Subject: Lifting robots for our sorting centres

Hello,

We run the public postal service's parcel sorting centres, and staff push castered carts between the lines all day. We want a low mobile robot that drives under a cart, lifts it clear of the floor, carries it and sets it down. We will tender for about 200 a year.

The carts stay as they are. Each has a flat sheet-steel underside 300 mm above the floor and 560 mm clear between its legs. Cart and parcels weigh up to 150 kg. Their common centre may lie 100 mm off the middle in any direction and 800 mm above the floor. When carried, the cart's casters must clear the floor by at least 25 mm. Lifting or lowering may take 8 seconds.

The robot may be up to 850 mm long and weigh up to 90 kg. It must turn on the spot, and when empty do so within a 900 mm circle. It should travel at 0.8 m/s or more with a full cart. Our floors are indoors and dry, but up to 3 mm out of flat under a machine this size, with door strips up to 5 mm high. Parcels sometimes leak: a litre spilled into the middle of the robot must not reach the electrics.

It must run six hours on a charge and recharge within 90 minutes. People walk everywhere, so it has to satisfy ISO 3691-4 for driverless trucks. Our own technicians must be able to change the battery and take out the control electronics with hand tools, with the robot standing on the floor.

We assume that you have what any builder of industrial vehicles has: casting, forging, machining, sheet-metal, welding, plastics, rubber, coating and electronics suppliers, plus the usual catalogue parts.

Regards,
Head of Equipment, Sorting Operations

**Design reasoning**

**What a full cart does to a low robot**

The cart fixes the envelope: under 300 mm high when lowered, under 560 mm wide. I set the lowered height at 280 mm and the stroke at 50 mm. Contact comes after 20 mm, which leaves 30 mm of real lift.

The load is 150 × 9.81 = 1,471 N. Set 100 mm off centre, it tips the deck with 147 N m. I allow 81 kg for the robot, so 231 kg moves.

**Eight sides, so that it can turn**

A plain rectangle of 750 × 500 mm sweeps 901 mm and misses the circle. Cutting the corners back by 88 × 44 mm brings the sweep to about 832 mm, set by the stop buttons on the rear corners.

Lengthwise, the electronics go in front, the lift in the middle and the battery behind.

**Casters carry, two wheels pull**

Drive wheels bolted rigidly between four casters would hang over a 3 mm hollow and lose their grip. So the frame stands on four 75 mm twin-wheel casters, and each drive wheel hangs on a sprung trailing rocker. It can drop 8 mm and rise 11.

The spring is 35 N/mm, squeezed from 75 to 58 mm: 595 N. It acts 65 mm from the pivot and the wheel 160 mm, so 242 N reaches the floor. The drive's own weight brings this to about 285 N. A 3 mm hollow changes it by less than 18 N.

More isn't available. The empty robot weighs 795 N, and the two wheels already take 570 N of that off the casters. The 90 kg limit rules out useful ballast.

At a friction of 0.6 the wheels grip with 342 N. The trailing arm adds 75/160 of the pull to their load, which makes about 476 N going forward. In reverse the same lever takes load off and leaves 267 N.

**The wheel drives**

Rolling resistance at 2% is 45 N, and accelerating 231 kg at 0.5 m/s² takes 116 N: 161 N together. Each drive has a 150 W motor of 0.45 N m and a 20:1 planetary set. At 90% efficiency that is 8 N m, so two wheels of 150 mm give 213 N. The peak of 20 N m a wheel gives 533 N, more than the tyres can hold.

The axle runs in its own two 6004 bearings, so the wheel's load stays off the gears. Housings and wheels are turned 6061 aluminium, and the NBR tyre is cured on its rim.

**One screw lifts, four posts guide**

A scissor with 500 mm arms starting at 15° would need 1,656 / tan 15° = 6.2 kN along the floor for load and deck. A central 25 × 5 ball screw meets the 1,656 N directly.

Four hardened 25 mm posts take the tipping. Emergency braking at 1.16 m/s², acting on the raised load 0.64 m above the guide bushes, adds 111 N m to the 147, so they see 258 N m; I size them for 330. With a bush friction of 0.1 and about 80 mm between the liners' middles, the static 147 N m drags with 147/0.08 × 2 × 0.1 = 370 N. The lift needs 2,030 N and is rated at 2,500.

The motor's 3,000 rpm passes a 10:1 worm and a 20:50 gear pair to give 120 rpm, or 10 mm/s.

The nut only pushes, through a spherical washer. The drive therefore can't pull the deck down on a hand, and the screw is spared the tipping.

**A deck that catches leaks**

The cart rides on four rubber pads, 2 mm proud of the rim. Between the two deck beams lies a well, welded at its ends and sealed to the aluminium carriage. Up to the hub cap's joint it holds (170 × 498 − π/4 × 166²) × 29 mm³ = 1.8 litres. Sheet roofs under the gap at the well's ends shed drips away from electronics and battery; along its sides the gap has no roof, so flange sealant closes the joint between deck pan and beams, and the pan's holes over them.

**Sheet metal for 200 a year**

The frame is S235 sheet: base and shelf of 3 mm, joined by two 4 mm webs. Tabs and slots locate the plates for welding. Milling the welded frame would need a large machine, so nothing in it is milled. The guide plate lies on six shimmed pads, and the lift's bearings and motor sit on a small bed bored loose and bolted in.

The side and end panels are 1.5 mm aluminium, laser-cut and bent. The top cover needs a formed shape and is vacuum-formed from 3 mm ABS. Casting or injection tools would serve too few pieces.

**Stopping for people**

Four safety scanners, one on each corner, guard the way ahead and behind. Each rear one is wired to the front one on its side, which feeds it and reports its field; the lead is tied to the top cover's spacers. A broken field gives a controlled ramp of 0.8 m/s²: 1²/(2 × 0.8) = 0.63 m from full speed. Contact edges at both ends and two stop buttons at the rear take the torque off, drop the brakes and open two contactors.

The brakes give 2 × 0.5 × 20 / 0.075 = 267 N, or 1.16 m/s² laden. That is all the wheels can hold while braking at a friction of 0.6, so a slippery floor lengthens the stop. With the load 100 mm ahead, 278 N m holds the rear casters down against 158 N m from that stop.

**Leads that move or unplug**

Leads to the rockers run in rolling loops, tied to posts on the bed ribs. The cart sensors' leads hang in free loops that follow the stroke.

The control electronics sit on a drawer. Its leads to the frame pass one self-aligning connector on its back wall; only the two antenna leads unplug by hand. The service panel plugs itself in likewise.

**Building and servicing it**

1. Weld and coat the frame, then fit casters and rockers.
2. Push the finished wheel drives in from the sides and, with the frame held down, set each spring on a scale.
3. Lower in the lift drive, then fit the fixed electrics, battery, lights and sensors.
4. Shim the pads and lower in carriage and guide plate together.
5. Slide in the drawer, then fit the skin, and screw the deck down on its sealant.

For a battery change, the service panel comes off with four screws and the rear battery stop with two; the pack's five plugs are pulled, and it is drawn out by its handle. The drawer comes out in front once the front cover and the drawer's own four screws are off.

**Check against the brief**

- Fit under the cart: met. 280 mm high, and 502 mm wide over the screw heads.
- Length and turning circle: met, 750 mm and about 832 mm.
- Caster clearance: just under 30 mm on a flat floor with the pads squeezed; to be tested where the floor is 3 mm out.
- Payload at 100 mm offset and 800 mm height: posts, lift force and tipping in a straight stop hold by calculation. How fast it may take a bend with the load to one side has to be worked out; the whole robot is to be tested.
- Lift time: met, 5 s.
- Speed: met, 1.0 m/s.
- Mass: the first estimate was 70 kg; the pieces add up to about 81 kg. Within 90, to be weighed.
- Turning with a full cart: to be tested. I estimate 53 N m available against 43 to 50 to swing the casters.
- Floor 3 mm out: the drive wheels keep their grip; how a full cart rocks on four rigidly mounted casters is to be tested.
- 5 mm strips: to be tested. At 0.3 m/s the robot carries 10 J, and raising its front takes about 6 J. From rest, with the load in the middle, it is near the limit of grip going forward; with the load ahead, or in reverse, it needs a run-up, so a robot that has stopped against a strip has to back off first.
- One litre spilled: met in the well; along the gap's open sides, what seeps between deck pan and beams would drip inside any skirt, so that joint and the pan's holes over the beams are sealed. The seals and the drip roofs are to be tested.
- Six hours: 768 Wh / 123 W = 6.2 h with four scanners of 6.5 W, if the average draw holds. To be tested. Six hours take 738 Wh, so a pack that has aged by 4% has no margin left; a larger pack or a lower draw has to be found.
- Recharge: 30 Ah at 30 A takes an hour plus the final taper. To be tested.
- ISO 3691-4: not met at the gap under the deck, which needs a skirt; the rest is to be assessed and tested.
- Service on the floor: met.

Three weak spots stay open. The contact edge has 9.5 mm of travel after it switches, and a laden stop from 0.1 m/s uses 9.3; above that speed, safety rests on the scanners, and so the rear corners have two like those in front. Where the edges guard alone, the controller's limit is 0.05 m/s: 2.5 mm in the 50 ms before the brakes bite and 1.1 mm on them make 3.6. No skirt closes the gap under the deck, which shuts to 23 mm over the cover's middle under a full cart, and on to 3 mm with the deck's own weight behind it; a folding one must be added all round, clear of the four scanners' view. How it folds, what holds it and whether it has room beside them with the deck down have to be worked out. And the grip, on which turning and strips depend, can't be raised without a heavier robot: the buyer has to be asked whether it may pass 90 kg, or whether the strips can be ramped.

The model that follows doesn't have the skirt. The robot can't be released until it is added, the strips are settled, and stops in reverse and laden stops on each edge are tested.

design.py (build123d, millimetres) builds the pieces and their assembly, and ends with product, the parts list, where each made piece names the folder of its shop programs. Its other words: bodies: what moves as one, the first standing still; joins: how the copies of a body hold; joints: a tree, each at 0 in the pose drawn; stops: copies that meet at the end of a range; couples: gears, screws, belts and cables; rolls: how it runs on the floor; springs: their two ends; cables: drawn only; order: each copy with the way it comes from, and how far; show: about six seconds of the product at work; along: threaded on before the wire is fixed; carries: the load of its use; yearly: how many are made in a year; spec: the ratings, loads, sizes and flows of such a product; drives: what moves each axis; tools: tool points with their payload. Part 1 of 4:

FILE: design.py
"""Slim lifting mobile robot for 150 kg: two drive wheels on sprung rockers, four casters, a deck on a central ball screw.

The front is toward -y; right and left are as seen from the front. The deck stands at the top of its stroke.
"""

import math

from build123d import *


# ---------------------------------------------------------------- skin
SIDE_X, FACE_Y, FACE_X, CORNER_Y = 250, 360, 162, 316  # the eight-sided plan
SKIRT_Z, CREASE_Z, WALL_Z = 15, 205, 243
PANEL_T, PANEL_R, SEAM_GAP = 1.5, 2, 0.4
PANEL_HOLE, COVER_HOLE, LIGHT_PLAY = 5, 4, 0.5  # room to set the covers on the welded frame
FACET_IN, SIDE_FACET_IN, SIDE_FACET_Y = 10, 12, 233  # how far the facets lean in; where the side one begins
SEAM_S = 57  # s runs along a chamfer, from the edge of the front face
SEAM_SCREW_S, SEAM_SCREW_Z = (49, 65), (29, 213)
FACE_SCREW_X, FACE_SCREW_Z = 153.5, (50, 193)
CORNER_SCREW_Y, SIDE_SCREW_Y, SIDE_SCREW_Z = 245, 223, (40, 165)
LIGHT_S, LIGHT_Z, LIGHT_H, LIGHT_PROUD, LENS_DEPTH = (35, 107), 183, 15, 0.5, 26
LENS_SCREWS, LIGHT_BOARD_SCREW_S = ((52, 13), (92, 13)), (40, 102)
LIGHT_BOARD, BOARD_T = (70, 14), 1.6
PLATE_X, PLATE_Z, PLATE_CLIP, PLATE_T, PLATE_EDGE = 128, (43, 199), 27, 3, 1.5
PLATE_SCREWS = [(-45, 120), (45, 120)]
WINDOW_X, WINDOW_Z = 108, ((52, 112), (128, 176))  # behind the front plate
HATCH_X, HATCH_Z = 133, (44, 178)  # the opening in each bulkhead
PANEL_SCREWS = [(x, z) for x in (-146, 146) for z in (80, 160)]  # rear service panel
SERVICE_X, SERVICE_Z, SERVICE_CLIP, SERVICE_T, FAN_AT, FAN_PITCH = 153, (40, 190), 22, 2, (0, 82), 40
CHARGE_AT, CHARGE_PITCH, IO_AT, SWITCH_AT, RESET_AT, RELEASE_AT = (65, 75), 26, (-65, 80), (-65, 150), (-105, 150), (0, 150)
PANEL_PLUG_AT, PANEL_PLUG, PANEL_PLUG_PITCH, PANEL_SOCKET_L, PANEL_SOCKET_PITCH = (121, 128), (20, 40, 20), 30, 20, 50  # the panel plugs itself in
STOP_S, STOP_Z, BUTTON_HOLE = 40, 140, 16.2  # stop buttons on the rear chamfers, behind the contact edge's travel
CAMERA_W, CAMERA_H, CAMERA_D, CAMERA_V, CAMERA_SUNK, CAMERA_PITCH = 90, 25, 25, 19.5, 1, 45
EDGE_X, BUMPER_X, BUMPER_Z, BUMPER_Y, EDGE_Z = 137, 157, (14, 39), 375, 28
RAIL_SCREW_X, EDGE_LEAD_X, EDGE_LEAD_D = (-100, 0, 100), -125, 9
COVER_T, PLATEAU_Z, PLATEAU, PLATEAU_RUN = 3, 266, (133, 275, 175, 226), 27
COVER_OPENING, COVER_OPENING_R = (124, 258), 6  # for the deck's well
SCANNER_X, SCANNER_Y, SCANNER_Z, SCANNER_HOLES = 202, 285, 205, (24, 18)
SCANNER_RING_D, SCANNER_RING_Z, SCANNER_RECESS_D, DOME_R, DOME_TOP = 55, 248, 64, 22.5, SCANNER_Z + 60
GRILLE_Y, GRILLE_PITCH, GRILLE_W, GRILLE_LENGTHS = -291, 9, 4, (14, 22, 26, 28, 28, 26, 22, 14)
EAR_S, EAR_IN, EAR_W = 75, 9.5, 18  # the top cover's corner screws
END_POST, RECESS_D, RECESS_T = (112, 316), 14, 1  # its sunk screws ahead of the slope
LOW_POST, HIGH_POST = (222, 110), (148, 215)  # the top cover's other screws

# ---------------------------------------------------------------- frame
FRAME_T, BULKHEAD_T, BASE_Z, SHELF_Z = 3, 2, 20, 180
FLOOR_Z, SHELF_TOP = BASE_Z + FRAME_T, SHELF_Z + FRAME_T
INSIDE = PANEL_T + BULKHEAD_T
WEB_X, WEB_T, LUG_X, LUG_T, LUG_W, WRAP_Y = 136, 4, 188, 5, 56, 212
WEB_OUT = WEB_X + WEB_T
TAB_W, TAB_PLAY = 14, 0.2  # tabs and slots locate the plates for welding
WEB_TABS, SHELF_TAB_Y, RIB_TAB_X, CASTER_TABS = (-344, -100, 130, 344), 344, 94, (-20, 20)
SHELF_OPENING = (85, 332, 134, 280)
WEB_LEAD = (310, STOP_Z)
GUARD_X, GUARD_Y, GUARD_TOP, ARCH_Z = 110, 64, 98, 80  # a guard closes each caster's arch toward the inside
TIE_SLOT, TIE_Y, TIE_Z, LOW_TIE_Y = (10, 5), (-260, 55, 105, 170, 260), (127, 172), (-55,)  # the harness is tied along the webs
SHELF_TIE_X, RIB_POST, RIB_TIES = 150, (92, 76), [(59, 65), (85, 65)]  # and to the shelf; a post on each bed rib holds its drive's loops
BED_X, BED_Y, BED_T, BED_H, BED_PLAY = 52, (-130, 58), 5, 28, 0.5  # the lift's bed is bolted down between two welded rails
BED_SCREWS, BED_RAIL_TABS = [(x, y) for x in (-36, 36) for y in (-120, 48)], (-100, 20)
BED_TOP = FLOOR_Z + BED_T
BED_RIB_Y, BED_RIB_H = -55, 40
CASTER_X, CASTER_Y, CASTER_H, CASTER_PITCH, CASTER_PLATE_T = 182, 274, 100, 46, 6
CASTER_D, CASTER_TRAIL, CASTER_ROOM = 75, 22, 60
CASTER_TREAD, CASTER_CROWN_R, CASTER_HUB, CASTER_LEG, CASTER_PLAY = 15, 20, 11, 5, 0.3
CASTER_WHEEL_X = (CASTER_LEG + CASTER_TREAD) / 2 + CASTER_PLAY

# ---------------------------------------------------------------- running gear
TYRE_D, RIM_D, TYRE_Z = 150, 126, (14, 50)  # z of a drive runs outward from its rocker's inner face
AXLE_Z = TYRE_D / 2
# The frame stands on its four casters. A spring presses each drive wheel down with 285 N, wherever the load stands; a floor that is 3 mm out changes that by 18 N.
# The rockers trail, so a pull adds 0.47 of itself to the wheels' load, and braking takes as much off: at a friction of 0.6 they pull with 480 N and brake with 270.
ROCKER_X, ROCKER_T, PIVOT_Y, PIVOT_D, PIVOT_SPIGOT = 168, 10, -160, 16, 12
BOSS_D, BUSH_D, BUSH_L, BUSH_FLANGE, BOSS_PLAY = 30, 20, 15, 2, 0.5
PIVOT_SPAN = LUG_X - WEB_OUT
BOSS_L = PIVOT_SPAN - 2 * (BUSH_FLANGE + BOSS_PLAY)
BUFFER_D, BUFFER_H, BUFFER_AT = 20, 15, (170, -57)  # ahead of the axle and inside the tyre
DROOP_PAD, DROOP_PAD_X = (20, 4), 112
ROCKER_SWING = (-2.87, 4)  # the wheel drops 8 mm and rises 11: it keeps the floor with the casters of either end on a 13 mm step
SPRING_AT, SPRING_Z, SPRING_WIRE, SPRING_D, SPRING_COILS, SPRING_FREE, SPRING_L = (ROCKER_X + ROCKER_T / 2, -95), 91, 4.5, 31.5, 6, 75, 58  # 35 N/mm, 600 N as fitted
SPRING_SEAT_D, SPRING_SEAT_T, SPRING_SPIGOT, SPRING_TONGUE, SPRING_POCKET = 32, 6, (21.5, 8), 19, (10.2, 3)
SPRING_PLATE_T, SPRING_PLATE_END, SPRING_PLATE_TAB, SPRING_SCREW_L = 8, -44, -77, 40
SPRING_PLATE_Z = SHELF_Z - SPRING_PLATE_T
DRIVE_D, PILOT_D, FLANGE_D, FLANGE_PCD, FLANGE_Z, NOSE_D, NOSE_Z = 80, 82, 110, 96, 18, 54, 41
TIE_PCD, BRAKE_PCD, CAP_PCD, ENCODER_PITCH = 70, 38, 52, 20
SPIGOT_D, STATOR_D, CAP_D = 62, 60, 61
SEAT_6004, SEAT_7203, SEAT_608 = 41.98, 39.99, 22.01  # light press fits; the 608s slide in with their rotor
REDUCER_Z, MOTOR_Z, STATOR_Z, SHIELD_Z = (-36, -10), -80, (-70, -54), -88
WINDING_D, WINDING_L, WINDING_GAP = 53, 4.5, 1.5  # the stator's end turns, and the air round them
BRAKE_Z, SHAFT_Z, CAP_Z = (-101, -87), (-104.5, -24), -112
MAGNET_D, MAGNET_L, MAGNET_SUNK = 5, 3, 1.5
AXLE_BEARING_Z, ROTOR_BEARING_Z, WEB_Z, HUB_END_Z = (-3, 21), (-48, -85), 42, 58
MOTOR_LEAD_Z, MOTOR_LEAD_D, CAP_LEAD_Z, CAP_LEAD_D = -74, 8, (-104.5, -93.5), 7  # the cap passes the encoder's lead and the brake's
AXLE_D, SHAFT_D, WAVE_T = 20.01, 8.005, 0.6  # k5 journals; the wave washer as fitted
CAP_T, KEY_HOLE_D, PIN_DEPTH, PIN_FLATS, PIN_FLAT_L = 3, 14, 17, 13, 8
WHEEL_RATIO = 20
WHEEL_KEY, CARRIER_KEY = (6, 12, 50), (5, 10, -14)  # DIN 6885 keys: width, length, middle
SHAFT_FLAT, FLAT_L = 3.5, 12

# ---------------------------------------------------------------- lift
STROKE, LEAD = 50, 5
MODULE, GEAR_TEETH, PINION_TEETH, BACKLASH = 2, 50, 20, 0.1
PINION_Y = -MODULE * (GEAR_TEETH + PINION_TEETH) / 2
PEDESTAL_H, PEDESTAL_PCD, PEDESTAL_FOOT, PEDESTAL_PILOT, GEARMOTOR_PILOT, PILOT_PLAY = 42, 66, 10, 46, 30, 0.04
GEAR_Z, GEAR_H, GEAR_FACE, PINION_Z, PINION_H = BED_TOP + PEDESTAL_H, 30, 18, 81, 20
GEAR_KEY, PINION_KEY = (5, 20, 85), (4, 14, 91)
SCREW_Z, NUT_Z, NUT_PCD, NUT_FLANGE = (29, 228), 176, 51, 10
GEARMOTOR_FEET = [(x, y) for x in (-36, 36) for y in (-22, 20)]
# The posts take a tipping moment of 330 N m; their joints open at 450. 150 kg set 200 mm off centre drags the bushes with 750 N at most.
POST_X, POST_Y, POST_D, POST_Z, POST_SEAT = 104, 90, 25, 85, 16
GUIDE_D, GUIDE_L, GUIDE_PLAY, GUIDE_FLANGE, BUSH_PCD = 40, 105, 0.06, (50, 8), 51
GUIDE_PLATE, GUIDE_T, GUIDE_Z, GUIDE_SCREW_X, GUIDE_SCREW_Y = (132.5, 142), 12, 179, 126, (-130, 0, 130)
GUIDE_SCREWS = [(side * GUIDE_SCREW_X, y) for side in (1, -1) for y in GUIDE_SCREW_Y]
GUIDE_PAD, GUIDE_PAD_T, SHIM_T = (20, 24), 10, 1
GUIDE_PAD_Z = GUIDE_Z - SHIM_T - GUIDE_PAD_T
COLLAR_D, COLLAR_H, WASHER_T, STOP_RING_D, STOP_RING_T = 35, 8, 5, 46, 4  # collars and stop rings end the stroke 1 mm past each end
LIMIT_GAP, LIMIT_RUN = 1, 7  # a switch sees its collar over the last 7 mm
LIMIT_Z = POST_Z - LIMIT_RUN, POST_Z - COLLAR_H - STROKE + LIMIT_RUN
CARRIAGE, CARRIAGE_Z, CARRIAGE_T = (120, 254), 246, 10
WELL_Z = CARRIAGE_Z + CARRIAGE_T
# The ball nut only pushes, through a DIN 6319 spherical washer, and floats 1.5 mm and 2 degrees. Two shoulder screws hang from the carriage and stop it turning;
# it can run down them for the whole stroke, so the drive never pulls the deck onto a hand. The cart is back on its casters before the gap under the deck is down to a finger.
SPHERE_D, SPHERE_R, SPHERE_H, SPHERE_SUNK = 56, 41, 18.5, 1.5
SPHERE_WASHER_T, SEAT_T, SEAT_MOUTH, SEAT_BORE = 11.2, 12, 49, 35
SHOULDER_D, SHOULDER_L, SHOULDER_PCD, SHOULDER_WAY_D, SLEEVE_FLANGE = 10, 80, 82, 17.5, (106, 10)
SLEEVE_TOP = CARRIAGE_Z - SPHERE_H + SPHERE_SUNK
SLEEVE_L = SLEEVE_TOP - NUT_Z - NUT_FLANGE
BEAM_SCREWS = [(x, y) for x in (-POST_X, POST_X) for y in (-235, -30, 30, 235)]

# ---------------------------------------------------------------- deck
DECK, DECK_TOP, DECK_T, PAD_T, DECK_EDGE = (105, 345, 250, 253), 330, 6, 8, 1  # the pads stand 2 mm proud, and the cart rides on rubber
POCKET, RIB_X, RIB_Y, RIB_W, HUB_RIB_T = (177, 281, 211, 250), 85, 249, 5, 6
PAN_Z = DECK_TOP - PAD_T - FRAME_T
PAN_TOP = PAN_Z + FRAME_T
PAN_Y = POCKET[1] + 20
BEAM_RIB_Y = (-195, -65, 65, 195)
PAN_SCREWS = [(x, y) for x in (-106, 106) for y in (-219, -110, 0, 110, 219)]
DECK_SCREWS = [(x, y) for x in (-228, 228) for y in (-135, -45, 45, 135)]
HUB_D, HUB_H, HUB_FLOOR, HUB_PCD, HUB_CAP_D, HUB_CAP_PCD, HUB_CAP_T = 166, 31, 6, 120, 158, 150, 2
PAD, PAD_AT, STUD_AT = (40, 62), (138, 223), (203, 222)
SENSOR, SENSOR_AT, SENSOR_EARS, SENSOR_LEAD_X, SENSOR_SOCKET_L = (46, 60), (125, -160), [(42, 12), (42, -12)], 108, 16

# ---------------------------------------------------------------- electrics
BATTERY, BATTERY_Y, BATTERY_Z = (210, 170, 125), 225, 47  # it is drawn out through the rear hatch by its handle
BATTERY_SOCKETS = {"plus": (-30, 113), "charge": (-30, 73), "reserve": (-75, 93), "logic": (30, 113), "minus": (30, 73)}  # keyed
STRAP_W, STRAP_H = 60, BATTERY[2] + 1.5  # the strap doesn't touch it
BATTERY_SCREWS, STOP_FOOT = [(-12, 101), (12, 101)], 109
FOAM, FOAM_T, FOAM_FITTED = (60, 20), 5, 3.5  # the two stops squeeze their foam by 30%
TRAY_X, TRAY_Y, TRAY_Z, TRAY_LIP = 130, (-CASTER_Y - GUARD_Y, -138), GUARD_TOP, 14  # a drawer: it slides on the front guards, out through the hatch
TRAY_SCREWS = [(124, 66), (124, 82)]
TRAY_TOP = TRAY_Z + BULKHEAD_T
# All the drawer's leads to the frame pass one self-aligning connector on its back wall, which mates as the drawer goes home.
DOCK_Z, DOCK_PLUG, DOCK_SOCKET, DOCK_FLANGE, DOCK_PITCH, DOCK_TOP = 150, (60, 13), (64, 16), (78, 3), 142, 168  # half widths and heights; the flange's thickness
DOCK_WIRE_Y, DOCK_PLATE_Y, DOCK_END_Y, DOCK_PLATE_Z, DOCK_EAR, DOCK_SCREWS = -150, -115, -100, (103, 133), 25, [(-98, 111), (-98, 125)]
DOCK_EAR_X = {1: WEB_X - SHIM_T, -1: WEB_X}  # the left ear lies on its web, the right one on shims
BOARD, BOARD_AT, BOARD_HOLES, BOARD_LIFT = (110, 96), (65, -260), (50, 43), 6
# The control board's plugs: place and turn.
PLUGS = {"battery": (45, 25, 90), "switch": (45, 0, 90), "converter": (45, -20, 90), "safety": (-45, 25, 90), "computer": (-45, 0, 90), "io": (-45, -20, 90),
         "light 3": (-35, 40, 0), "light 4": (-20, 40, 0), "limit 1": (-5, 40, 0), "limit 2": (10, 40, 0), "cart 1": (25, 40, 0),
         "light 2": (-35, -40, 0), "cart 2": (-20, -40, 0), "fan": (-5, -40, 0), "can": (10, -40, 0), "light 1": (25, -40, 0)}
LIGHT_PLUG_X, SMALL_GROMMET, DECK_GROMMET = -16, 7, 14
LOOP_AT = (132.5, -192.5, 155)  # where a cart sensor's loop is tied to its web
BRIDGE_X, BRIDGE_Y, BRIDGE_SCREWS = 155, -258, [(x, y) for x in (-146, 146) for y in (-325, -275)]
ROOF_X, ROOF_Y, ROOF_LIP = 141, -203, 11  # each bridge runs on under the gap round the deck, and sheds drips onto the shelf
SPEAKER_Y, SPEAKER_PITCH = -289, 44
BRACKET_FOOT = [(x, -50) for x in (-13, 13)]
SAFETY_SOCKETS = {12.5: ("left stop", "reset", "first contactor", "second contactor", "rear edge", "right stop"),
                  0: ("left scanner", "right scanner", "left speed", "right speed", "front edge", "lift"), -12.5: ("brakes", "left drive", "right drive", "status", "supply")}
COMPUTER_SOCKETS = {30: ("supply", "rear camera", "safety", "board", "right scanner"), -30: ("left antenna", "left scanner", "front camera", "speaker", "right antenna")}
# Boxed units: length, width, height, the pitch of the four feet, and the sockets on top.
UNITS = {
    "Motor driver": ((100, 40, 28), (80, 48), {"motor": (-40, -10), "encoder": (-25, 10), "torque off": (-10, -10), "can in": (10, 10), "can out": (25, -10), "supply": (40, 10),
                                               "brake": (-40, 10), "speed": (40, -10)}),
    "Computer": ((100, 84, 36), (84, 92), {name: (20 * (k - 2), y) for y, row in COMPUTER_SOCKETS.items() for k, name in enumerate(row)}),
    "Safety controller": ((90, 40, 28), (70, 48), {name: (15 * (k - 2.5), y) for y, row in SAFETY_SOCKETS.items() for k, name in enumerate(row)}),
    "Brake relay": ((76, 40, 26), (60, 48), {"release": (-30, -10), "left": (-15, 10), "safety": (0, -10), "right": (30, -10)}),
    "Shunt regulator": ((56, 24, 25), (40, 32), {"in": (0, 0)}),
    "Precharge resistor": ((50, 20, 16), (40, 28), {"out": (-15, 0), "in": (15, 0)}),
    "Converter": ((76, 40, 22), (60, 48), {"in": (-25, 0), "out": (25, 0)}),
    "Contactor": ((44, 36, 56), (30, 44), {"in": (-15, 5), "out": (15, 5), "in tap": (-15, -10), "coil": (0, -10), "out tap": (15, -10)}),
    "Fuse block": ((56, 36, 36), (40, 44), {"plus": (-20, 10), "clamp": (0, 10), "minus": (20, 10), "left": (-20, -10), "lift": (0, -10), "right": (20, -10)}),
}
# Where they stand: name, x, y, turn.
ON_BASE = [("Motor driver", 75, -260, -90), ("Motor driver", -75, -260, -90), ("Fuse block", 0, -300, 0), ("Converter", 80, -165, -90), ("Brake relay", -80, -165, -90),
           ("Contactor", -55, 90, -90), ("Contactor", 0, 90, 90), ("Precharge resistor", 55, 90, 0), ("Shunt regulator", 0, -254, 0)]
ON_TRAY = [("Motor driver", 52.5, -180, 0), ("Safety controller", -52.5, -180, 0), ("Computer", -65, -260, 0)]

CLEAR = {3: 3.4, 4: 4.5, 5: 5.5, 6: 6.6, 8: 9, 10: 11}
PITCH = {3: 0.5, 4: 0.7, 5: 0.8, 6: 1, 8: 1.25, 10: 1.5}
CLINCH = {3: 4.2, 4: 5.4, 5: 6.4, 6: 8.7}  # holes for self-clinching nuts
CUT, ADD = Mode.SUBTRACT, Mode.ADD


# ================================================================ places and features
def four(x, y):
    return [(x, y), (-x, y), (x, -y), (-x, -y)]


def both(points):
    return [(side * x, y) for side in (1, -1) for x, y in points]


def about(centre, points):
    return [(centre[0] + x, centre[1] + y) for x, y in points]


def circle(d, count, start=0):
    turns = [math.radians(start + 360 * k / count) for k in range(count)]
    return [(d / 2 * math.cos(a), d / 2 * math.sin(a)) for a in turns]


def beside(a, b, c, by):
    """Where the lines that run by so much to the left of a-b and b-c meet."""
    u, v = (Vector(b) - Vector(a)).normalized(), (Vector(c) - Vector(b)).normalized()
    p = Vector(b) + Vector(-u.Y - v.Y, u.X + v.X) * (by / (1 + u.dot(v)))
    return p.X, p.Y


def inset(points, by):
    return [beside(points[k - 1], p, points[(k + 1) % len(points)], by) for k, p in enumerate(points)]


def octagon(end_x, end_y, side_x, side_y, by=0):
    """Counter-clockwise from the right end of the front edge."""
    right = [(end_x, -end_y), (side_x, -side_y), (side_x, side_y), (end_x, end_y)]
    return inset(right + [(-x, -y) for x, y in right], by)


def plan(by=0):
    return octagon(FACE_X, FACE_Y, SIDE_X, CORNER_Y, by)


def leaning(start, way, by):
    """The plane of a facet: it rises from the crease at start, and leans in by so much."""
    out, rise = Vector(way), WALL_Z - CREASE_Z
    return Plane((*start, CREASE_Z), x_dir=Vector(0, 0, 1).cross(out), z_dir=out * rise + Vector(0, 0, by))


FRONT = Plane.XZ.offset(FACE_Y)
SIDE = Plane.YZ.offset(SIDE_X)
CHAMFER = Plane((FACE_X, -FACE_Y, 0), x_dir=(SIDE_X - FACE_X, FACE_Y - CORNER_Y, 0), z_dir=(FACE_Y - CORNER_Y, FACE_X - SIDE_X, 0))
FACET, SIDE_FACET = leaning((0, -FACE_Y), (0, -1, 0), FACET_IN), leaning((SIDE_X, 0), (1, 0, 0), SIDE_FACET_IN)
CAMERA = Plane(FACET.from_local_coords((0, CAMERA_V, -CAMERA_SUNK)), x_dir=FACET.x_dir, z_dir=FACET.z_dir)
CHAMFER_ANGLE = math.degrees(math.atan2(FACE_Y - CORNER_Y, SIDE_X - FACE_X))


def on_chamfer(s, depth=0):
    """The place in plan that lies s along the front right chamfer, and so deep inside it."""
    p = CHAMFER.from_local_coords((s, 0, -depth))
    return p.X, p.Y


def turned_by(points, angle):
    c, s = math.cos(math.radians(angle)), math.sin(math.radians(angle))
    return [(c * x - s * y, s * x + c * y) for x, y in points]


def feet(name, x, y, turn):
    a, b = UNITS[name][1]
    return about((x, y), turned_by(four(a / 2, b / 2), turn))


def prism(points, z0, z1, plane=Plane.XY, r=0, mode=ADD):
    with BuildSketch(plane.offset(z0)) as outline:
        Polygon(*points, align=None)
        if r:
            fillet(outline.vertices(), r)
    extrude(outline.sketch, amount=z1 - z0, dir=plane.z_dir, mode=mode)


def block(x0, x1, y0, y1, z0, z1, plane=Plane.XY, r=0, mode=ADD):
    (x0, x1), (y0, y1) = sorted((x0, x1)), sorted((y0, y1))
    prism([(x0, y0), (x1, y0), (x1, y1), (x0, y1)], z0, z1, plane, r, mode)


def rounds(points, d, z0, z1, plane=Plane.XY, mode=ADD):
    with BuildSketch(plane.offset(z0)) as outline:
        with Locations(*points):
            Circle(d / 2)
    extrude(outline.sketch, amount=z1 - z0, dir=plane.z_dir, mode=mode)


def holes(points, d, z0, z1, plane=Plane.XY):
    rounds(points, d, z0, z1, plane, CUT)


def slots(points, length, width, z0, z1, plane=Plane.XY, angle=0, mode=CUT):
    with BuildSketch(plane.offset(z0)) as outline:
        with Locations(*points):
            SlotOverall(length, width, rotation=angle)
    extrude(outline.sketch, amount=z1 - z0, dir=plane.z_dir, mode=mode)


def tab_slots(points, a, b, z0, z1, plane=Plane.XY):
    """Slots for tabs of a x b."""
    with BuildSketch(plane.offset(z0)) as outline:
        with Locations(*points):
            Rectangle(a + TAB_PLAY, b + TAB_PLAY)
    extrude(outline.sketch, amount=z1 - z0, dir=plane.z_dir, mode=CUT)


def tabs(middles, v0, v1, z0, z1, plane):
    for u in middles:
        block(u - TAB_W / 2, u + TAB_W / 2, v0, v1, z0, z1, plane)


def hexagon(flats, z0, z1, mode=ADD):
    prism(circle(flats / math.cos(math.pi / 6), 6), z0, z1, mode=mode)


def spin(section):
    """Revolves a section of (diameter, z) about z."""
    with BuildSketch(Plane.XZ) as outline:
        Polygon(*[(d / 2, z) for d, z in section], align=None)
    revolve(outline.sketch, Axis.Z)


def steps(*lands, c=0.5, bore=False):
    """A shaft's or a bore's contour from (diameter, from, to), with a lead-in of c on every edge that stands out."""
    out, way = [], -1 if bore else 1
    for k, (d, z0, z1) in enumerate(lands):
        before, after = (not 0 <= n < len(lands) or way * (d - lands[n][0]) > 2 * c for n in (k - 1, k + 1))
        out += [(d - 2 * way * c, z0), (d, z0 + c)] if before else [(d, z0)]
        out += [(d, z1 - c), (d - 2 * way * c, z1)] if after else [(d, z1)]
    return out


def lathe(outside, inside=None):
    spin(outside + (inside or [(0, outside[0][1]), (0, outside[-1][1])])[::-1])


def folded(line, t, r, z0, z1, plane=Plane.XY):
    """Sheet of thickness t that lies to the left of a line, bent at its corners to the inside radius r."""
    ends = [tuple(2 * p - q for p, q in zip(line[0], line[1])), *line, tuple(2 * p - q for p, q in zip(line[-1], line[-2]))]
    other = [beside(*ends[k:k + 3], t) for k in range(len(line))]
    with BuildSketch(plane.offset(z0)) as section:
        Polygon(*line, *other[::-1], align=None)
        for k in range(1, len(line) - 1):
            left = (Vector(line[k]) - Vector(line[k - 1])).cross(Vector(line[k + 1]) - Vector(line[k])).Z > 0
            for corner, outer in ((line[k], left), (other[k], not left)):
                fillet(section.vertices().sort_by_distance((*corner, 0))[0], r + t * outer)
    extrude(section.sketch, amount=z1 - z0, dir=plane.z_dir)


def key_depth(width):
    """Depth of a DIN 6885 keyseat in the shaft."""
    return width / 2 + 0.5


def keyseat(d, key):
    width, length, z = key
    slots([(0, z)], length, width, d / 2 - key_depth(width), d, Plane.YZ, 90)


def keyway_top(d, width):
    return d / 2 + width - key_depth(width) + 0.3


def keyway(d, width, z0, z1):
    block(0, keyway_top(d, width), -width / 2, width / 2, z0, z1, mode=CUT)


def gear_outline(teeth):
    """Involute spur teeth of 20 degrees; one tooth points along +x."""
    pitch = MODULE * teeth / 2
    base, root, tip = pitch * math.cos(math.radians(20)), pitch - 1.25 * MODULE, pitch + MODULE
    involute = lambda r: math.tan(a := math.acos(min(base / r, 1))) - a
    half = lambda r: (math.pi * MODULE - BACKLASH) / 4 / pitch + involute(pitch) - involute(r)
    polar = lambda r, a: (r * math.cos(a), r * math.sin(a))
    start = max(base, root + 0.3 * MODULE)
    radii, step = [start + (tip - start) * k / 4 for k in range(5)], 2 * math.pi / teeth
    foot = half(start) + 0.15 * MODULE / root
    with BuildSketch() as outline:
        with BuildLine():
            for a in (k * step for k in range(teeth)):
                for way in (-1, 1):
                    Line(polar(root, a + way * foot), polar(start, a + way * half(start)))
                    Spline(*[polar(r, a + way * half(r)) for r in radii])
                ThreePointArc(polar(tip, a - half(tip)), polar(tip, a), polar(tip, a + half(tip)))
                ThreePointArc(polar(root, a + foot), polar(root, a + step / 2), polar(root, a + step - foot))
        make_face()
    return outline.sketch


# ================================================================ skin
def plate_outline():
    low, high = PLATE_Z
    return about((0, (low + high) / 2), octagon(PLATE_X - PLATE_CLIP, (high - low) / 2, PLATE_X, (high - low) / 2 - PLATE_CLIP))


def end_cover(rear):
    """The face, a wing to each seam and the camera's facet, folded from one blank."""
    seam, flat_x = on_chamfer(SEAM_S - SEAM_GAP / 2), FACE_X - 1
    rise = math.hypot(FACET_IN, WALL_Z - CREASE_Z)
    inner = plan(PANEL_T)[0]
    mitre = [Vector(inner[0] + y / math.tan(math.radians(CHAMFER_ANGLE)), inner[1] + y, CREASE_Z + y * (WALL_Z - CREASE_Z) / FACET_IN)
             for y in (0.04 * FACET_IN, 1.05 * FACET_IN)]
    (s0, z0), (s1, z1) = [(p.X + SEAM_GAP / 2, p.Y) for p in map(CHAMFER.to_local_coords, mitre)]
    (x0, v0), (x1, v1) = [(p.X - SEAM_GAP / 2, p.Y) for p in map(FACET.to_local_coords, mitre)]
    with BuildPart() as cover:
        folded([(0, -FACE_Y), (FACE_X, -FACE_Y), seam], PANEL_T, PANEL_R, SKIRT_Z, WALL_Z)
        block(0, flat_x, CREASE_Z - 1, WALL_Z, -5, 1, FRONT, mode=CUT)
        prism([(-3, CREASE_Z - 1), (s0, CREASE_Z - 1), (s0, z0), (s1, z1), (-3, z1)], -5, 3, CHAMFER, mode=CUT)
        folded([(FACET_IN - FACE_Y, WALL_Z), (-FACE_Y, CREASE_Z), (-FACE_Y, CREASE_Z - 5)], PANEL_T, PANEL_R, 0, flat_x - 0.5, Plane.YZ)
        prism([(flat_x - 1, v0), (x0, v0), (x0 + (x1 - x0) * (rise - v0) / (v1 - v0), rise), (flat_x - 1, rise)], -PANEL_T, 0, FACET)
        block(LIGHT_S[0] - LIGHT_PLAY, SEAM_S + 1, LIGHT_Z - LIGHT_PLAY, LIGHT_Z + LIGHT_H + LIGHT_PLAY, -5, 1, CHAMFER, mode=CUT)
        holes([(SEAM_SCREW_S[0], z) for z in SEAM_SCREW_Z], PANEL_HOLE, -5, 1, CHAMFER)
        holes([(FACE_SCREW_X, z) for z in FACE_SCREW_Z], PANEL_HOLE, -5, 1, FRONT)
        if rear:
            holes([(STOP_S, STOP_Z)], BUTTON_HOLE, -5, 1, CHAMFER)
        mirror(about=Plane.YZ)
        block(-BUMPER_X - 0.5, BUMPER_X + 0.5, 0, BUMPER_Z[1] + 0.5, -5, 1, FRONT, r=1, mode=CUT)
        slots([(0, CAMERA_V)], CAMERA_W + 1, CAMERA_H + 1, -3, 1, FACET)
        if rear:
            block(-HATCH_X, HATCH_X, 0, HATCH_Z[1], -5, 1, FRONT, r=3, mode=CUT)
            holes(PANEL_SCREWS, PANEL_HOLE, -5, 1, FRONT)
        else:
            for low, high in WINDOW_Z:
                block(-WINDOW_X, WINDOW_X, low, high, -5, 1, FRONT, r=10, mode=CUT)
            holes(PLATE_SCREWS, CLINCH[3], -5, 1, FRONT)
    return cover.part


def make_front_cover():
    return end_cover(rear=False)


def make_rear_cover():
    return end_cover(rear=True)


def light_end(depth):
    """y where the lens's end passes a wall that lies so deep inside the side."""
    x, y = on_chamfer(LIGHT_S[1])
    return y + (x - SIDE_X + depth) / math.tan(math.radians(CHAMFER_ANGLE))


def make_corner_panel_a():
    """From the seam round the corner; a tab closes the end of the side facet."""
    tab = SIDE_FACET_IN + 1
    with BuildPart() as panel:
        folded([on_chamfer(SEAM_S + SEAM_GAP / 2), (SIDE_X, -CORNER_Y), (SIDE_X, -SIDE_FACET_Y), (SIDE_X - tab, tab - SIDE_FACET_Y)], PANEL_T, PANEL_R, SKIRT_Z, WALL_Z)
        block(-SIDE_FACET_Y - 2, 0, 0, CREASE_Z, -20, 1, SIDE, mode=CUT)
        block(-SIDE_FACET_Y - 3, 0, CREASE_Z - 1, CREASE_Z + 1, -20, 1, SIDE, mode=CUT)
        block(FACE_X, SIDE_X + 1, -FACE_Y, light_end(PANEL_T) + 0.5, LIGHT_Z - LIGHT_PLAY, LIGHT_Z + LIGHT_H + LIGHT_PLAY, mode=CUT)
        holes([(SEAM_SCREW_S[1], z) for z in SEAM_SCREW_Z], PANEL_HOLE, -5, 1, CHAMFER)
        holes([(-CORNER_SCREW_Y, z) for z in SIDE_SCREW_Z], PANEL_HOLE, -5, 1, SIDE)
    return panel.part


def make_corner_panel_b():
    with BuildPart() as panel:
        add(make_corner_panel_a())
        mirror(about=Plane.YZ, mode=Mode.REPLACE)
    return panel.part


def make_side_panel():
    half, rise = SIDE_FACET_Y + 2 - SEAM_GAP, math.hypot(SIDE_FACET_IN, WALL_Z - CREASE_Z)
    root = SIDE_FACET_Y - 2
    with BuildPart() as panel:
        folded([(SIDE_X, SKIRT_Z), (SIDE_X, CREASE_Z), (SIDE_X - SIDE_FACET_IN, WALL_Z)], PANEL_T, PANEL_R, -root, root, Plane.XZ)
        block(-half, half, SKIRT_Z, CREASE_Z - 2, -PANEL_T, 0, SIDE)
        for end in (1, -1):
            prism([(end * root, 1), (end * (root - SIDE_FACET_IN), rise), (end * half, rise), (end * half, 1)], -3, 1, SIDE_FACET, mode=CUT)
        holes(both([(SIDE_SCREW_Y, z) for z in SIDE_SCREW_Z]), PANEL_HOLE, -5, 1, SIDE)
    return panel.part


def make_front_plate():
    """Plastic, so that the antennas behind it see out."""
    with BuildPart() as plate:
        prism(plate_outline(), 0, PLATE_T, r=6)
        chamfer(plate.edges().group_by(Axis.Z)[-1], PLATE_EDGE)
        holes(PLATE_SCREWS, CLEAR[3], 0, PLATE_T)
    return plate.part


PANEL_PLUG_HOLES = [(0, way * PANEL_PLUG_PITCH / 2) for way in (1, -1)]
PANEL_SOCKET_Y = FACE_Y - PANEL_PLUG[2] - PANEL_SOCKET_L / 2
PANEL_SOCKET_HOLES = [(PANEL_SOCKET_Y, PANEL_PLUG_AT[1] + way * PANEL_SOCKET_PITCH / 2) for way in (1, -1)]


def make_service_panel():
    half = (SERVICE_Z[1] - SERVICE_Z[0]) / 2
    with BuildPart() as panel:
        prism(about((0, sum(SERVICE_Z) / 2), octagon(SERVICE_X - SERVICE_CLIP, half, SERVICE_X, half - SERVICE_CLIP)), 0, SERVICE_T, r=6)
        holes([RESET_AT, RELEASE_AT], BUTTON_HOLE, 0, SERVICE_T)
        holes(PANEL_SCREWS, CLEAR[4], 0, SERVICE_T)
        holes(about(FAN_AT, four(FAN_PITCH / 2, FAN_PITCH / 2)) + about(CHARGE_AT, four(CHARGE_PITCH / 2, CHARGE_PITCH / 2)), CLEAR[3], 0, SERVICE_T)
        for k, length in enumerate((24, 38, 44, 46, 44, 38, 24)):
            slots([(FAN_AT[0], FAN_AT[1] + 6.5 * (k - 3))], length, 4, 0, SERVICE_T)
        holes(about(PANEL_PLUG_AT, PANEL_PLUG_HOLES), CLEAR[3], 0, SERVICE_T)
        holes([CHARGE_AT], 24.3, 0, SERVICE_T)
        holes([IO_AT], 12.3, 0, SERVICE_T)
        block(SWITCH_AT[0] - 9.6, SWITCH_AT[0] + 9.6, SWITCH_AT[1] - 6.45, SWITCH_AT[1] + 6.45, 0, SERVICE_T, mode=CUT)
    return panel.part


def cover_form(wall):
    """What lies under the top cover's outer face."""
    low, high = WALL_Z + COVER_T - wall, PLATEAU_Z - wall
    shift = wall * math.tan(math.atan2(high - low, PLATEAU_RUN) / 2)
    with BuildPart() as form:
        block(-SIDE_X - 40, SIDE_X + 40, -FACE_Y - 40, FACE_Y + 40, WALL_Z - 15, low)
        for z, out in ((low, PLATEAU_RUN - shift), (high, -shift)):
            with BuildSketch(Plane.XY.offset(z)) as level:
                Polygon(*octagon(*PLATEAU, -out), align=None)
                fillet(level.vertices(), 12 + out)
        loft(ruled=True)
        level_at = lambda z: [e for e in form.edges() if abs(e.bounding_box().min.Z - z) + e.bounding_box().size.Z < 0.01 and abs(e.center().X) < SIDE_X and abs(e.center().Y) < FACE_Y]
        fillet(level_at(high), 7 - wall)
        fillet(level_at(low), 4 + wall)
    return form.part


def cover_outline():
    front = [(FACE_X + FACET_IN / math.tan(math.radians(CHAMFER_ANGLE)), FACET_IN - FACE_Y), (SIDE_X, -CORNER_Y), (SIDE_X, -SIDE_FACET_Y), (SIDE_X - SIDE_FACET_IN, SIDE_FACET_IN - SIDE_FACET_Y)]
    right = front + [(x, -y) for x, y in front[::-1]]
    return right + [(-x, -y) for x, y in right]


COVER_SCREWS = [(*p, z) for points, z in ((four(*on_chamfer(EAR_S, EAR_IN)) + four(*LOW_POST), WALL_Z + COVER_T), (four(*END_POST), WALL_Z + COVER_T - RECESS_T),
                                          (four(*HIGH_POST), PLATEAU_Z)) for p in points]
GRILLE = [((k - (len(GRILLE_LENGTHS) - 1) / 2) * GRILLE_PITCH, length) for k, length in enumerate(GRILLE_LENGTHS)]


def make_top_cover():
    with BuildPart() as cover:
        add(cover_form(0))
        add(cover_form(COVER_T), mode=CUT)
        prism(cover_outline(), WALL_Z - 1, PLATEAU_Z + 1, r=4, mode=Mode.INTERSECT)
        block(-COVER_OPENING[0], COVER_OPENING[0], -COVER_OPENING[1], COVER_OPENING[1], WALL_Z, PLATEAU_Z, r=COVER_OPENING_R, mode=CUT)
        holes(four(SCANNER_X, SCANNER_Y), SCANNER_RING_D + 2, WALL_Z, PLATEAU_Z)
        holes([p[:2] for p in COVER_SCREWS], COVER_HOLE, WALL_Z, PLATEAU_Z)
        for points, d in ((four(*END_POST), RECESS_D), (four(SCANNER_X, SCANNER_Y), SCANNER_RECESS_D)):
            holes(points, d, WALL_Z + COVER_T - RECESS_T, PLATEAU_Z)
        for x, length in GRILLE:
            slots([(x, GRILLE_Y)], length, GRILLE_W, WALL_Z, PLATEAU_Z, angle=90)
    return cover.part


def lens_outline():
    (s0, s1), corner = LIGHT_S, plan(-LIGHT_PROUD)[1]
    back = [(s1, LENS_DEPTH), (s1 - 10, LENS_DEPTH), (s1 - 10, LENS_DEPTH - 4), (s0 + 10, LENS_DEPTH - 4), (s0 + 10, LENS_DEPTH), (s0, LENS_DEPTH)]
    return [on_chamfer(s0, -LIGHT_PROUD), corner, (corner[0], light_end(-LIGHT_PROUD)), *[on_chamfer(*p) for p in back]]


def make_light_lens():
    """A frosted light guide; turned over, it fits the other hand."""
    with BuildPart() as lens:
        prism(lens_outline(), -LIGHT_H / 2, LIGHT_H / 2, r=0.8)
        holes([on_chamfer(*p) for p in LENS_SCREWS], CLEAR[3], -LIGHT_H, LIGHT_H)
        holes([(s, 0) for s in LIGHT_BOARD_SCREW_S], 3, -LENS_DEPTH, 9 - LENS_DEPTH, CHAMFER)
    return lens.part


LIGHT_BOARD_HOLES = [(s - sum(LIGHT_S) / 2, 0) for s in LIGHT_BOARD_SCREW_S]


def make_light_board():
    with BuildPart() as board:
        block(-LIGHT_BOARD[0] / 2, LIGHT_BOARD[0] / 2, -LIGHT_BOARD[1] / 2, LIGHT_BOARD[1] / 2, 0, BOARD_T)
        holes(LIGHT_BOARD_HOLES, 3.2, 0, BOARD_T)
    return board.part


# The bumper's sections are (height, depth out of the bulkhead). The contact edge switches after 1.5 mm, and folds through 9.5 mm more before it is solid.
BUMPER_D = BUMPER_Y - FACE_Y + PANEL_T
RAIL_BACK, RAIL_LIP, RAIL_D, RAIL_SLOT, RAIL_MOUTH = 1.5, 2.5, 3.5, 9.3, 8.5  # slot and mouth are half heights
EDGE_H, EDGE_WALL, EDGE_SKIN, EDGE_GAP, BUMPER_CAP_WALL, BUMPER_CAP_DRAFT = 20, 1, 0.8, 1.5, 1.2, 6
RAIL_SECTION = [(BUMPER_Z[0], 0), (BUMPER_Z[1], 0), (BUMPER_Z[1], RAIL_D),
                *[(EDGE_Z + way * v, depth) for way in (1, -1) for v, depth in [(RAIL_MOUTH, RAIL_D), (RAIL_MOUTH, RAIL_LIP), (RAIL_SLOT, RAIL_LIP), (RAIL_SLOT, RAIL_BACK)][::way]],
                (BUMPER_Z[0], RAIL_D)]


def make_bumper_rail():
    with BuildPart() as rail:
        prism(RAIL_SECTION, -BUMPER_X, BUMPER_X, Plane.YZ)
        holes([(x, EDGE_Z) for x in RAIL_SCREW_X], CLEAR[4], 0, RAIL_BACK)
        holes([(EDGE_LEAD_X, EDGE_Z)], EDGE_LEAD_D, 0, RAIL_BACK)
    return rail.part


def bumper_cap_form(wall):
    """What lies inside the cap's outer face."""
    with BuildPart() as form:
        with BuildSketch(Plane.XY.offset(RAIL_D)) as rim:
            with Locations((0, sum(BUMPER_Z) / 2)):
                Rectangle(BUMPER_X - EDGE_X - 2 * wall, BUMPER_Z[1] - BUMPER_Z[0] - 2 * wall)
        extrude(rim.sketch, amount=BUMPER_D - 0.5 - RAIL_D - wall, taper=BUMPER_CAP_DRAFT)
        fillet(form.edges().filter_by(lambda edge: edge.center().Z > RAIL_D + 1), 2.5 - wall)
    return form.part


def make_bumper_cap():
    """A hollow rubber end for the contact edge, which gives as far as the edge does; two tongues stand in the rail's mouth."""
    half = (BUMPER_X - EDGE_X) / 2
    with BuildPart() as cap:
        add(bumper_cap_form(0))
        add(bumper_cap_form(BUMPER_CAP_WALL), mode=CUT)
        for side in (1, -1):
            block(side * (half - BUMPER_CAP_WALL), side * half, EDGE_Z - RAIL_MOUTH + 0.5, EDGE_Z + RAIL_MOUTH - 0.5, RAIL_BACK, RAIL_D)
    return cap.part


# ================================================================ welded frame
CASTER_HOLES = four(CASTER_PITCH / 2, CASTER_PITCH / 2)
PEDESTAL_HOLES, GEARMOTOR_HOLES = circle(PEDESTAL_PCD, 4, 45), about((0, PINION_Y), GEARMOTOR_FEET)
BED_PILOTS = [((0, 0), PEDESTAL_PILOT), ((0, PINION_Y), GEARMOTOR_PILOT)]
LUG_TABS, GUSSET_X = both([(LUG_X + LUG_T / 2, PIVOT_Y)]), WEB_OUT + PIVOT_SPAN / 2
SEAM_SCREWS, FACE_SCREWS = [(s, z) for s in SEAM_SCREW_S for z in SEAM_SCREW_Z], both([(FACE_SCREW_X, z) for z in FACE_SCREW_Z])
WRAP_SCREWS = [(-y, z) for y in (CORNER_SCREW_Y, SIDE_SCREW_Y) for z in SIDE_SCREW_Z]
BUMPER_SCREWS = [(x, EDGE_Z) for x in RAIL_SCREW_X]

def make_base_plate():
    with BuildPart() as plate:
        prism(plan(INSIDE), BASE_Z, FLOOR_Z, r=3)
        holes(four(CASTER_X, CASTER_Y), 2 * CASTER_ROOM, BASE_Z, FLOOR_Z)
        for side in (1, -1):
            block(side * WEB_OUT, side * LUG_X, PIVOT_Y - LUG_W / 2, 0, BASE_Z, FLOOR_Z, mode=CUT)
            block(side * ROCKER_X, side * (LUG_X + LUG_T), SPRING_AT[1] - 25, 0, BASE_Z, FLOOR_Z, r=3, mode=CUT)
            block(side * WEB_OUT, side * (SIDE_X + 10), -66, 66, BASE_Z, FLOOR_Z, r=4, mode=CUT)
        holes([p for unit in ON_BASE for p in feet(*unit)], 3, BASE_Z, FLOOR_Z)
        tab_slots(both([(WEB_X + WEB_T / 2, y) for y in WEB_TABS]), WEB_T, TAB_W, BASE_Z, FLOOR_Z)
        tab_slots(LUG_TABS, LUG_T, TAB_W, BASE_Z, FLOOR_Z)
        tab_slots(both([(RIB_TAB_X, BED_RIB_Y), (RIB_TAB_X, BED_Y[1] + FRAME_T / 2)]), TAB_W, FRAME_T, BASE_Z, FLOOR_Z)
        tab_slots(both([(BED_X - BED_T / 2, y) for y in BED_RAIL_TABS]), BED_T, TAB_W, BASE_Z, FLOOR_Z)
        holes(BED_SCREWS, CLEAR[5], BASE_Z, FLOOR_Z)
        holes(PEDESTAL_HOLES + GEARMOTOR_HOLES, 11, BASE_Z, FLOOR_Z)
        slots([(0, y) for y in range(-225, -144, 10)], 56, 5, BASE_Z, FLOOR_Z)  # the fan draws its air in here, under the electronics
    return plate.part


def make_side_web():
    """The pivot's hole is reamed in line with the lug's after welding."""
    end, arch = FACE_Y - INSIDE, GUARD_Y - BULKHEAD_T
    with BuildPart() as web:
        block(-end, end, FLOOR_Z, SHELF_Z, 0, WEB_T, Plane.YZ)
        tabs(WEB_TABS, BASE_Z, FLOOR_Z, 0, WEB_T, Plane.YZ)
        tabs((-SHELF_TAB_Y, SHELF_TAB_Y), SHELF_Z, SHELF_TOP, 0, WEB_T, Plane.YZ)
        for y in (-CASTER_Y, CASTER_Y):
            block(y - arch, y + arch, 0, ARCH_Z, 0, WEB_T, Plane.YZ, r=12, mode=CUT)
        block(-47, 47, -30, 130, 0, WEB_T, Plane.YZ, r=35, mode=CUT)
        block(125, 185, 45, 115, 0, WEB_T, Plane.YZ, r=15, mode=CUT)
        for y, z in [(y, GUIDE_PAD_Z) for y in GUIDE_SCREW_Y] + [(SPRING_PLATE_TAB, SPRING_PLATE_Z)]:
            block(y - (TAB_W + TAB_PLAY) / 2, y + (TAB_W + TAB_PLAY) / 2, z, SHELF_Z, 0, WEB_T, Plane.YZ, mode=CUT)
        tab_slots(both([(CASTER_Y + y, CASTER_H + CASTER_PLATE_T / 2) for y in CASTER_TABS]), TAB_W, CASTER_PLATE_T, 0, WEB_T, Plane.YZ)
        slots([(y, z) for y in TIE_Y for z in TIE_Z] + [(y, TIE_Z[0]) for y in LOW_TIE_Y], *TIE_SLOT, 0, WEB_T, Plane.YZ)
        slots(about(LOOP_AT[1:], both([(6, 0)])), *TIE_SLOT, 0, WEB_T, Plane.YZ, 90)
        holes([(PIVOT_Y, AXLE_Z)], PIVOT_SPIGOT, 0, WEB_T, Plane.YZ)
        holes([(POST_Y, z) for z in LIMIT_Z], 8.3, 0, WEB_T, Plane.YZ)
        holes([WEB_LEAD], 16, 0, WEB_T, Plane.YZ)
        holes(DOCK_SCREWS, 4, 0, WEB_T, Plane.YZ)
        holes(PANEL_SOCKET_HOLES, 3, 0, WEB_T, Plane.YZ)
    return web.part


def make_pivot_lug():
    with BuildPart() as lug:
        block(PIVOT_Y - LUG_W / 2, PIVOT_Y + LUG_W / 2, FLOOR_Z, SHELF_Z, 0, LUG_T, Plane.YZ)
        tabs([PIVOT_Y], BASE_Z, SHELF_TOP, 0, LUG_T, Plane.YZ)
        holes([(PIVOT_Y, AXLE_Z)], PIVOT_D, 0, LUG_T, Plane.YZ)
    return lug.part


def make_gusset():
    with BuildPart() as gusset:
        block(0, PIVOT_SPAN, -62, 0, -FRAME_T / 2, FRAME_T / 2, Plane.XZ)
        tabs([PIVOT_SPAN / 2], 0, FRAME_T, -FRAME_T / 2, FRAME_T / 2, Plane.XZ)
    return gusset.part


def make_guide_pad():
    """Is used as welded: a peelable shim on each of the six takes up what the frame is out, so that the guide plate lies flat."""
    with BuildPart() as pad:
        block(WEB_X - GUIDE_PAD[0], WEB_X, -GUIDE_PAD[1] / 2, GUIDE_PAD[1] / 2, 0, GUIDE_PAD_T)
        block(WEB_X, WEB_OUT, -TAB_W / 2, TAB_W / 2, 0, GUIDE_PAD_T)
        holes([(GUIDE_SCREW_X, 0)], 6, 0, GUIDE_PAD_T)
    return pad.part


def make_spring_plate():
    """Lies under the shelf, between web, gusset and lug; it takes the spring's setting screw and the buffer. Turned over, it fits the other side."""
    with BuildPart() as plate:
        block(WEB_OUT, LUG_X, PIVOT_Y + FRAME_T / 2, SPRING_PLATE_END, -SPRING_PLATE_T / 2, SPRING_PLATE_T / 2)
        tabs([SPRING_PLATE_TAB], -SPRING_PLATE_T / 2, SPRING_PLATE_T / 2, WEB_X, WEB_OUT, Plane.YZ)
        holes([SPRING_AT], 10, -SPRING_PLATE_T, SPRING_PLATE_T)
        holes([BUFFER_AT], 6, -SPRING_PLATE_T, SPRING_PLATE_T)
    return plate.part


def make_wheel_guard():
    """Keeps what a caster throws out of the bay."""
    t, flat = BULKHEAD_T, GUARD_X + 3 * BULKHEAD_T
    with BuildPart() as guard:
        folded([(WEB_X, GUARD_Y), (GUARD_X, GUARD_Y), (GUARD_X, -GUARD_Y), (WEB_X, -GUARD_Y)], t, t, FLOOR_Z, GUARD_TOP - 3 * t)
        folded([(WEB_X, GUARD_TOP), (GUARD_X, GUARD_TOP), (GUARD_X, ARCH_Z)], t, t, 3 * t - GUARD_Y, GUARD_Y - 3 * t, Plane.XZ)
        block(flat, WEB_X, t + 0.5 - GUARD_Y, GUARD_Y - t - 0.5, GUARD_TOP - t, GUARD_TOP)
        for end in (1, -1):
            block(flat, WEB_X, end * (GUARD_Y - t), end * GUARD_Y, ARCH_Z, GUARD_TOP - t)
        holes(TRAY_SCREWS, CLINCH[4], -GUARD_Y, GUARD_Y, Plane.XZ)
    return guard.part


def make_bulkhead():
    """Backs the covers at each end, and carries the nuts for their screws. Its hatch opens the electronics in front, the battery behind."""
    face, corner = plan(PANEL_T)[:2]
    top, shoulder = CREASE_Z - 2, SEAM_SCREW_Z[1] + 9
    section = Plane(CHAMFER.origin, x_dir=CHAMFER.z_dir, z_dir=-CHAMFER.x_dir)
    with BuildPart() as wall:
        folded([(0, face[1]), face, corner, (corner[0], -WRAP_Y)], BULKHEAD_T, BULKHEAD_T, BASE_Z - 3, shoulder)
        block(0, FACE_X, top, WALL_Z, -10, 1, FRONT, mode=CUT)
        block(-5, LIGHT_S[0] - 11, top, WALL_Z, -10, 1, CHAMFER, mode=CUT)
        block(light_end(INSIDE) + 15, 0, top, WALL_Z, -10, 1, SIDE, mode=CUT)
        folded([(-PANEL_T, shoulder - 5), (-PANEL_T, WALL_Z), (-EAR_IN - 6, WALL_Z)], BULKHEAD_T, BULKHEAD_T, -EAR_S - EAR_W / 2, -EAR_S + EAR_W / 2, section)
        low, high = LIGHT_Z - 1, LIGHT_Z + LIGHT_H + 1
        block(LIGHT_S[0] - 1, LIGHT_S[1], low, high, -10, 1, CHAMFER, mode=CUT)
        block(-CORNER_Y - 1, light_end(INSIDE) + 0.5, low, high, -10, 1, SIDE, mode=CUT)
        block(STOP_S - 22, STOP_S + 22, STOP_Z - 18, STOP_Z + 18, -10, 1, CHAMFER, r=4, mode=CUT)
        holes(SEAM_SCREWS, CLINCH[4], -5, 1, CHAMFER)
        holes(WRAP_SCREWS, CLINCH[4], -5, 1, SIDE)
        holes([on_chamfer(EAR_S, EAR_IN)], CLINCH[3], WALL_Z - 3, WALL_Z)
        mirror(about=Plane.YZ)
        block(-HATCH_X, HATCH_X, *HATCH_Z, -5, 1, FRONT, r=3, mode=CUT)
        holes(FACE_SCREWS + PANEL_SCREWS, CLINCH[4], -5, 1, FRONT)
        holes(BUMPER_SCREWS, CLINCH[4], -5, 1, FRONT)
        holes([(EDGE_LEAD_X, EDGE_Z)], EDGE_LEAD_D, -5, 1, FRONT)
    return wall.part


def make_shelf():
    scanner_feet = both(about((SCANNER_X, -SCANNER_Y), turned_by([(a, -b) for a, b in BRACKET_FOOT], CHAMFER_ANGLE)))
    with BuildPart() as shelf:
        prism(plan(INSIDE), SHELF_Z, SHELF_TOP, r=3)
        prism(octagon(*SHELF_OPENING), SHELF_Z, SHELF_TOP, r=8, mode=CUT)
        for side in (1, -1):
            block(side * 158, side * 230, 125, 198, SHELF_Z, SHELF_TOP, r=12, mode=CUT)
        block(-WEB_X - 0.5, WEB_X + 0.5, DOCK_PLATE_Y - 2, DOCK_PLATE_Y + DOCK_EAR + 2, SHELF_Z, SHELF_TOP, mode=CUT)  # lets the dock plate in
        tab_slots(four(WEB_X + WEB_T / 2, SHELF_TAB_Y), WEB_T, TAB_W, SHELF_Z, SHELF_TOP)
        tab_slots(LUG_TABS, LUG_T, TAB_W, SHELF_Z, SHELF_TOP)
        tab_slots(both([(GUSSET_X, PIVOT_Y)]), TAB_W, FRAME_T, SHELF_Z, SHELF_TOP)
        slots(both([(SHELF_TIE_X, y) for y in (LOOP_AT[1], *TIE_Y[1:-1])]), *TIE_SLOT, SHELF_Z, SHELF_TOP, angle=90)
        holes(both([SPRING_AT]), CLEAR[10], SHELF_Z, SHELF_TOP)
        holes(scanner_feet + BRIDGE_SCREWS + turned_by(scanner_feet + BRIDGE_SCREWS, 180), 3, SHELF_Z, SHELF_TOP)
        holes([q for p in LENS_SCREWS for q in four(*on_chamfer(*p))] + four(*LOW_POST) + four(*END_POST) + four(*HIGH_POST), 3, SHELF_Z, SHELF_TOP)
    return shelf.part


def make_lift_bed(allowance=0):
    """The pilots of pedestal and gearmotor are bored in one set-up: they set the gears' centres. The lift's drive is built on it, and bolted in whole."""
    half = BED_X - BED_T - BED_PLAY
    with BuildPart() as bed:
        block(-half, half, BED_Y[0], BED_Y[1] - BED_PLAY, 0, BED_T, r=5)
        holes(PEDESTAL_HOLES, CLEAR[5], 0, BED_T)
        holes(GEARMOTOR_HOLES + BED_SCREWS, 5, 0, BED_T)
        for centre, d in BED_PILOTS:
            holes([centre], d - 2 * allowance, 0, BED_T)
    return bed.part


def make_bed_rail():
    """Leads the lift's thrust from the base plate into the ribs; it is welded on its outer side only."""
    with BuildPart() as rail:
        block(*BED_Y, 0, BED_H, 0, BED_T, Plane.YZ)
        tabs(BED_RAIL_TABS, -FRAME_T, 0, 0, BED_T, Plane.YZ)
    return rail.part


def make_cross_rib():
    """Carries the bed rails' rear ends to the webs."""
    with BuildPart() as rib:
        block(-WEB_X, WEB_X, 0, BED_RIB_H, -FRAME_T, 0, Plane.XZ)
        tabs((-RIB_TAB_X, RIB_TAB_X), -FRAME_T, 0, -FRAME_T, 0, Plane.XZ)
    return rib.part


def make_bed_rib():
    x, h = RIB_POST
    with BuildPart() as rib:
        prism([(BED_X, 0), (WEB_X, 0), (WEB_X, BED_RIB_H), (x, BED_RIB_H), (x, h), (BED_X, h)], -FRAME_T / 2, FRAME_T / 2, Plane.XZ)
        tabs([RIB_TAB_X], -FRAME_T, 0, -FRAME_T / 2, FRAME_T / 2, Plane.XZ)
        slots(RIB_TIES, *TIE_SLOT, -FRAME_T, FRAME_T, Plane.XZ, 90)
    return rib.part


def make_caster_plate():
    with BuildPart() as plate:
        block(WEB_OUT - CASTER_X, SIDE_X - INSIDE - CASTER_X, -34, 34, 0, CASTER_PLATE_T)
        tabs(CASTER_TABS, 0, CASTER_PLATE_T, WEB_X - CASTER_X, WEB_OUT - CASTER_X, Plane.YZ)
        holes(CASTER_HOLES, 6, 0, CASTER_PLATE_T)
    return plate.part


# ================================================================ rockers
def make_rocker_arm():
    """Sections are (y, z); the drive sits in the large eye, the spring stands round a tongue, and the hump meets the buffer."""
    waist, seat, (_, spring), (_, buffer), swing = 26, SPRING_Z - FRAME_T, SPRING_AT, BUFFER_AT, math.radians(ROCKER_SWING[1])
    land = round(AXLE_Z + (SPRING_PLATE_Z - BUFFER_H - AXLE_Z) * math.cos(swing) - (buffer - PIVOT_Y + BUFFER_D / 2) * math.sin(swing), 1)
    outline = [(PIVOT_Y - waist, AXLE_Z - waist), (-75, AXLE_Z - waist), (-32, FLOOR_Z - 1), (32, FLOOR_Z - 1), (60, AXLE_Z - 18), (60, AXLE_Z + 22), (22, AXLE_Z + 62),
               (buffer + 22, land), (buffer - 10, land), (spring + 21, seat), (spring - 21, seat), (PIVOT_Y + waist, AXLE_Z + waist), (PIVOT_Y - waist, AXLE_Z + waist)]
    with BuildPart() as arm:
        prism(outline, 0, ROCKER_T, Plane.YZ, r=4)
        block(spring - SPRING_TONGUE / 2, spring + SPRING_TONGUE / 2, seat - 5, SPRING_Z + SPRING_SPIGOT[1], 0, ROCKER_T, Plane.YZ, r=3)
        holes([(0, AXLE_Z)], PILOT_D + 0.3, 0, ROCKER_T, Plane.YZ)
        block(-7, 7, AXLE_Z, AXLE_Z + 52, 0, ROCKER_T, Plane.YZ, r=4, mode=CUT)  # the motor's leads pass here as the drive goes in
        holes(about((0, AXLE_Z), circle(FLANGE_PCD, 6)), 6, 0, ROCKER_T, Plane.YZ)
        holes([(PIVOT_Y, AXLE_Z)], BOSS_D + 0.3, 0, ROCKER_T, Plane.YZ)
    return arm.part
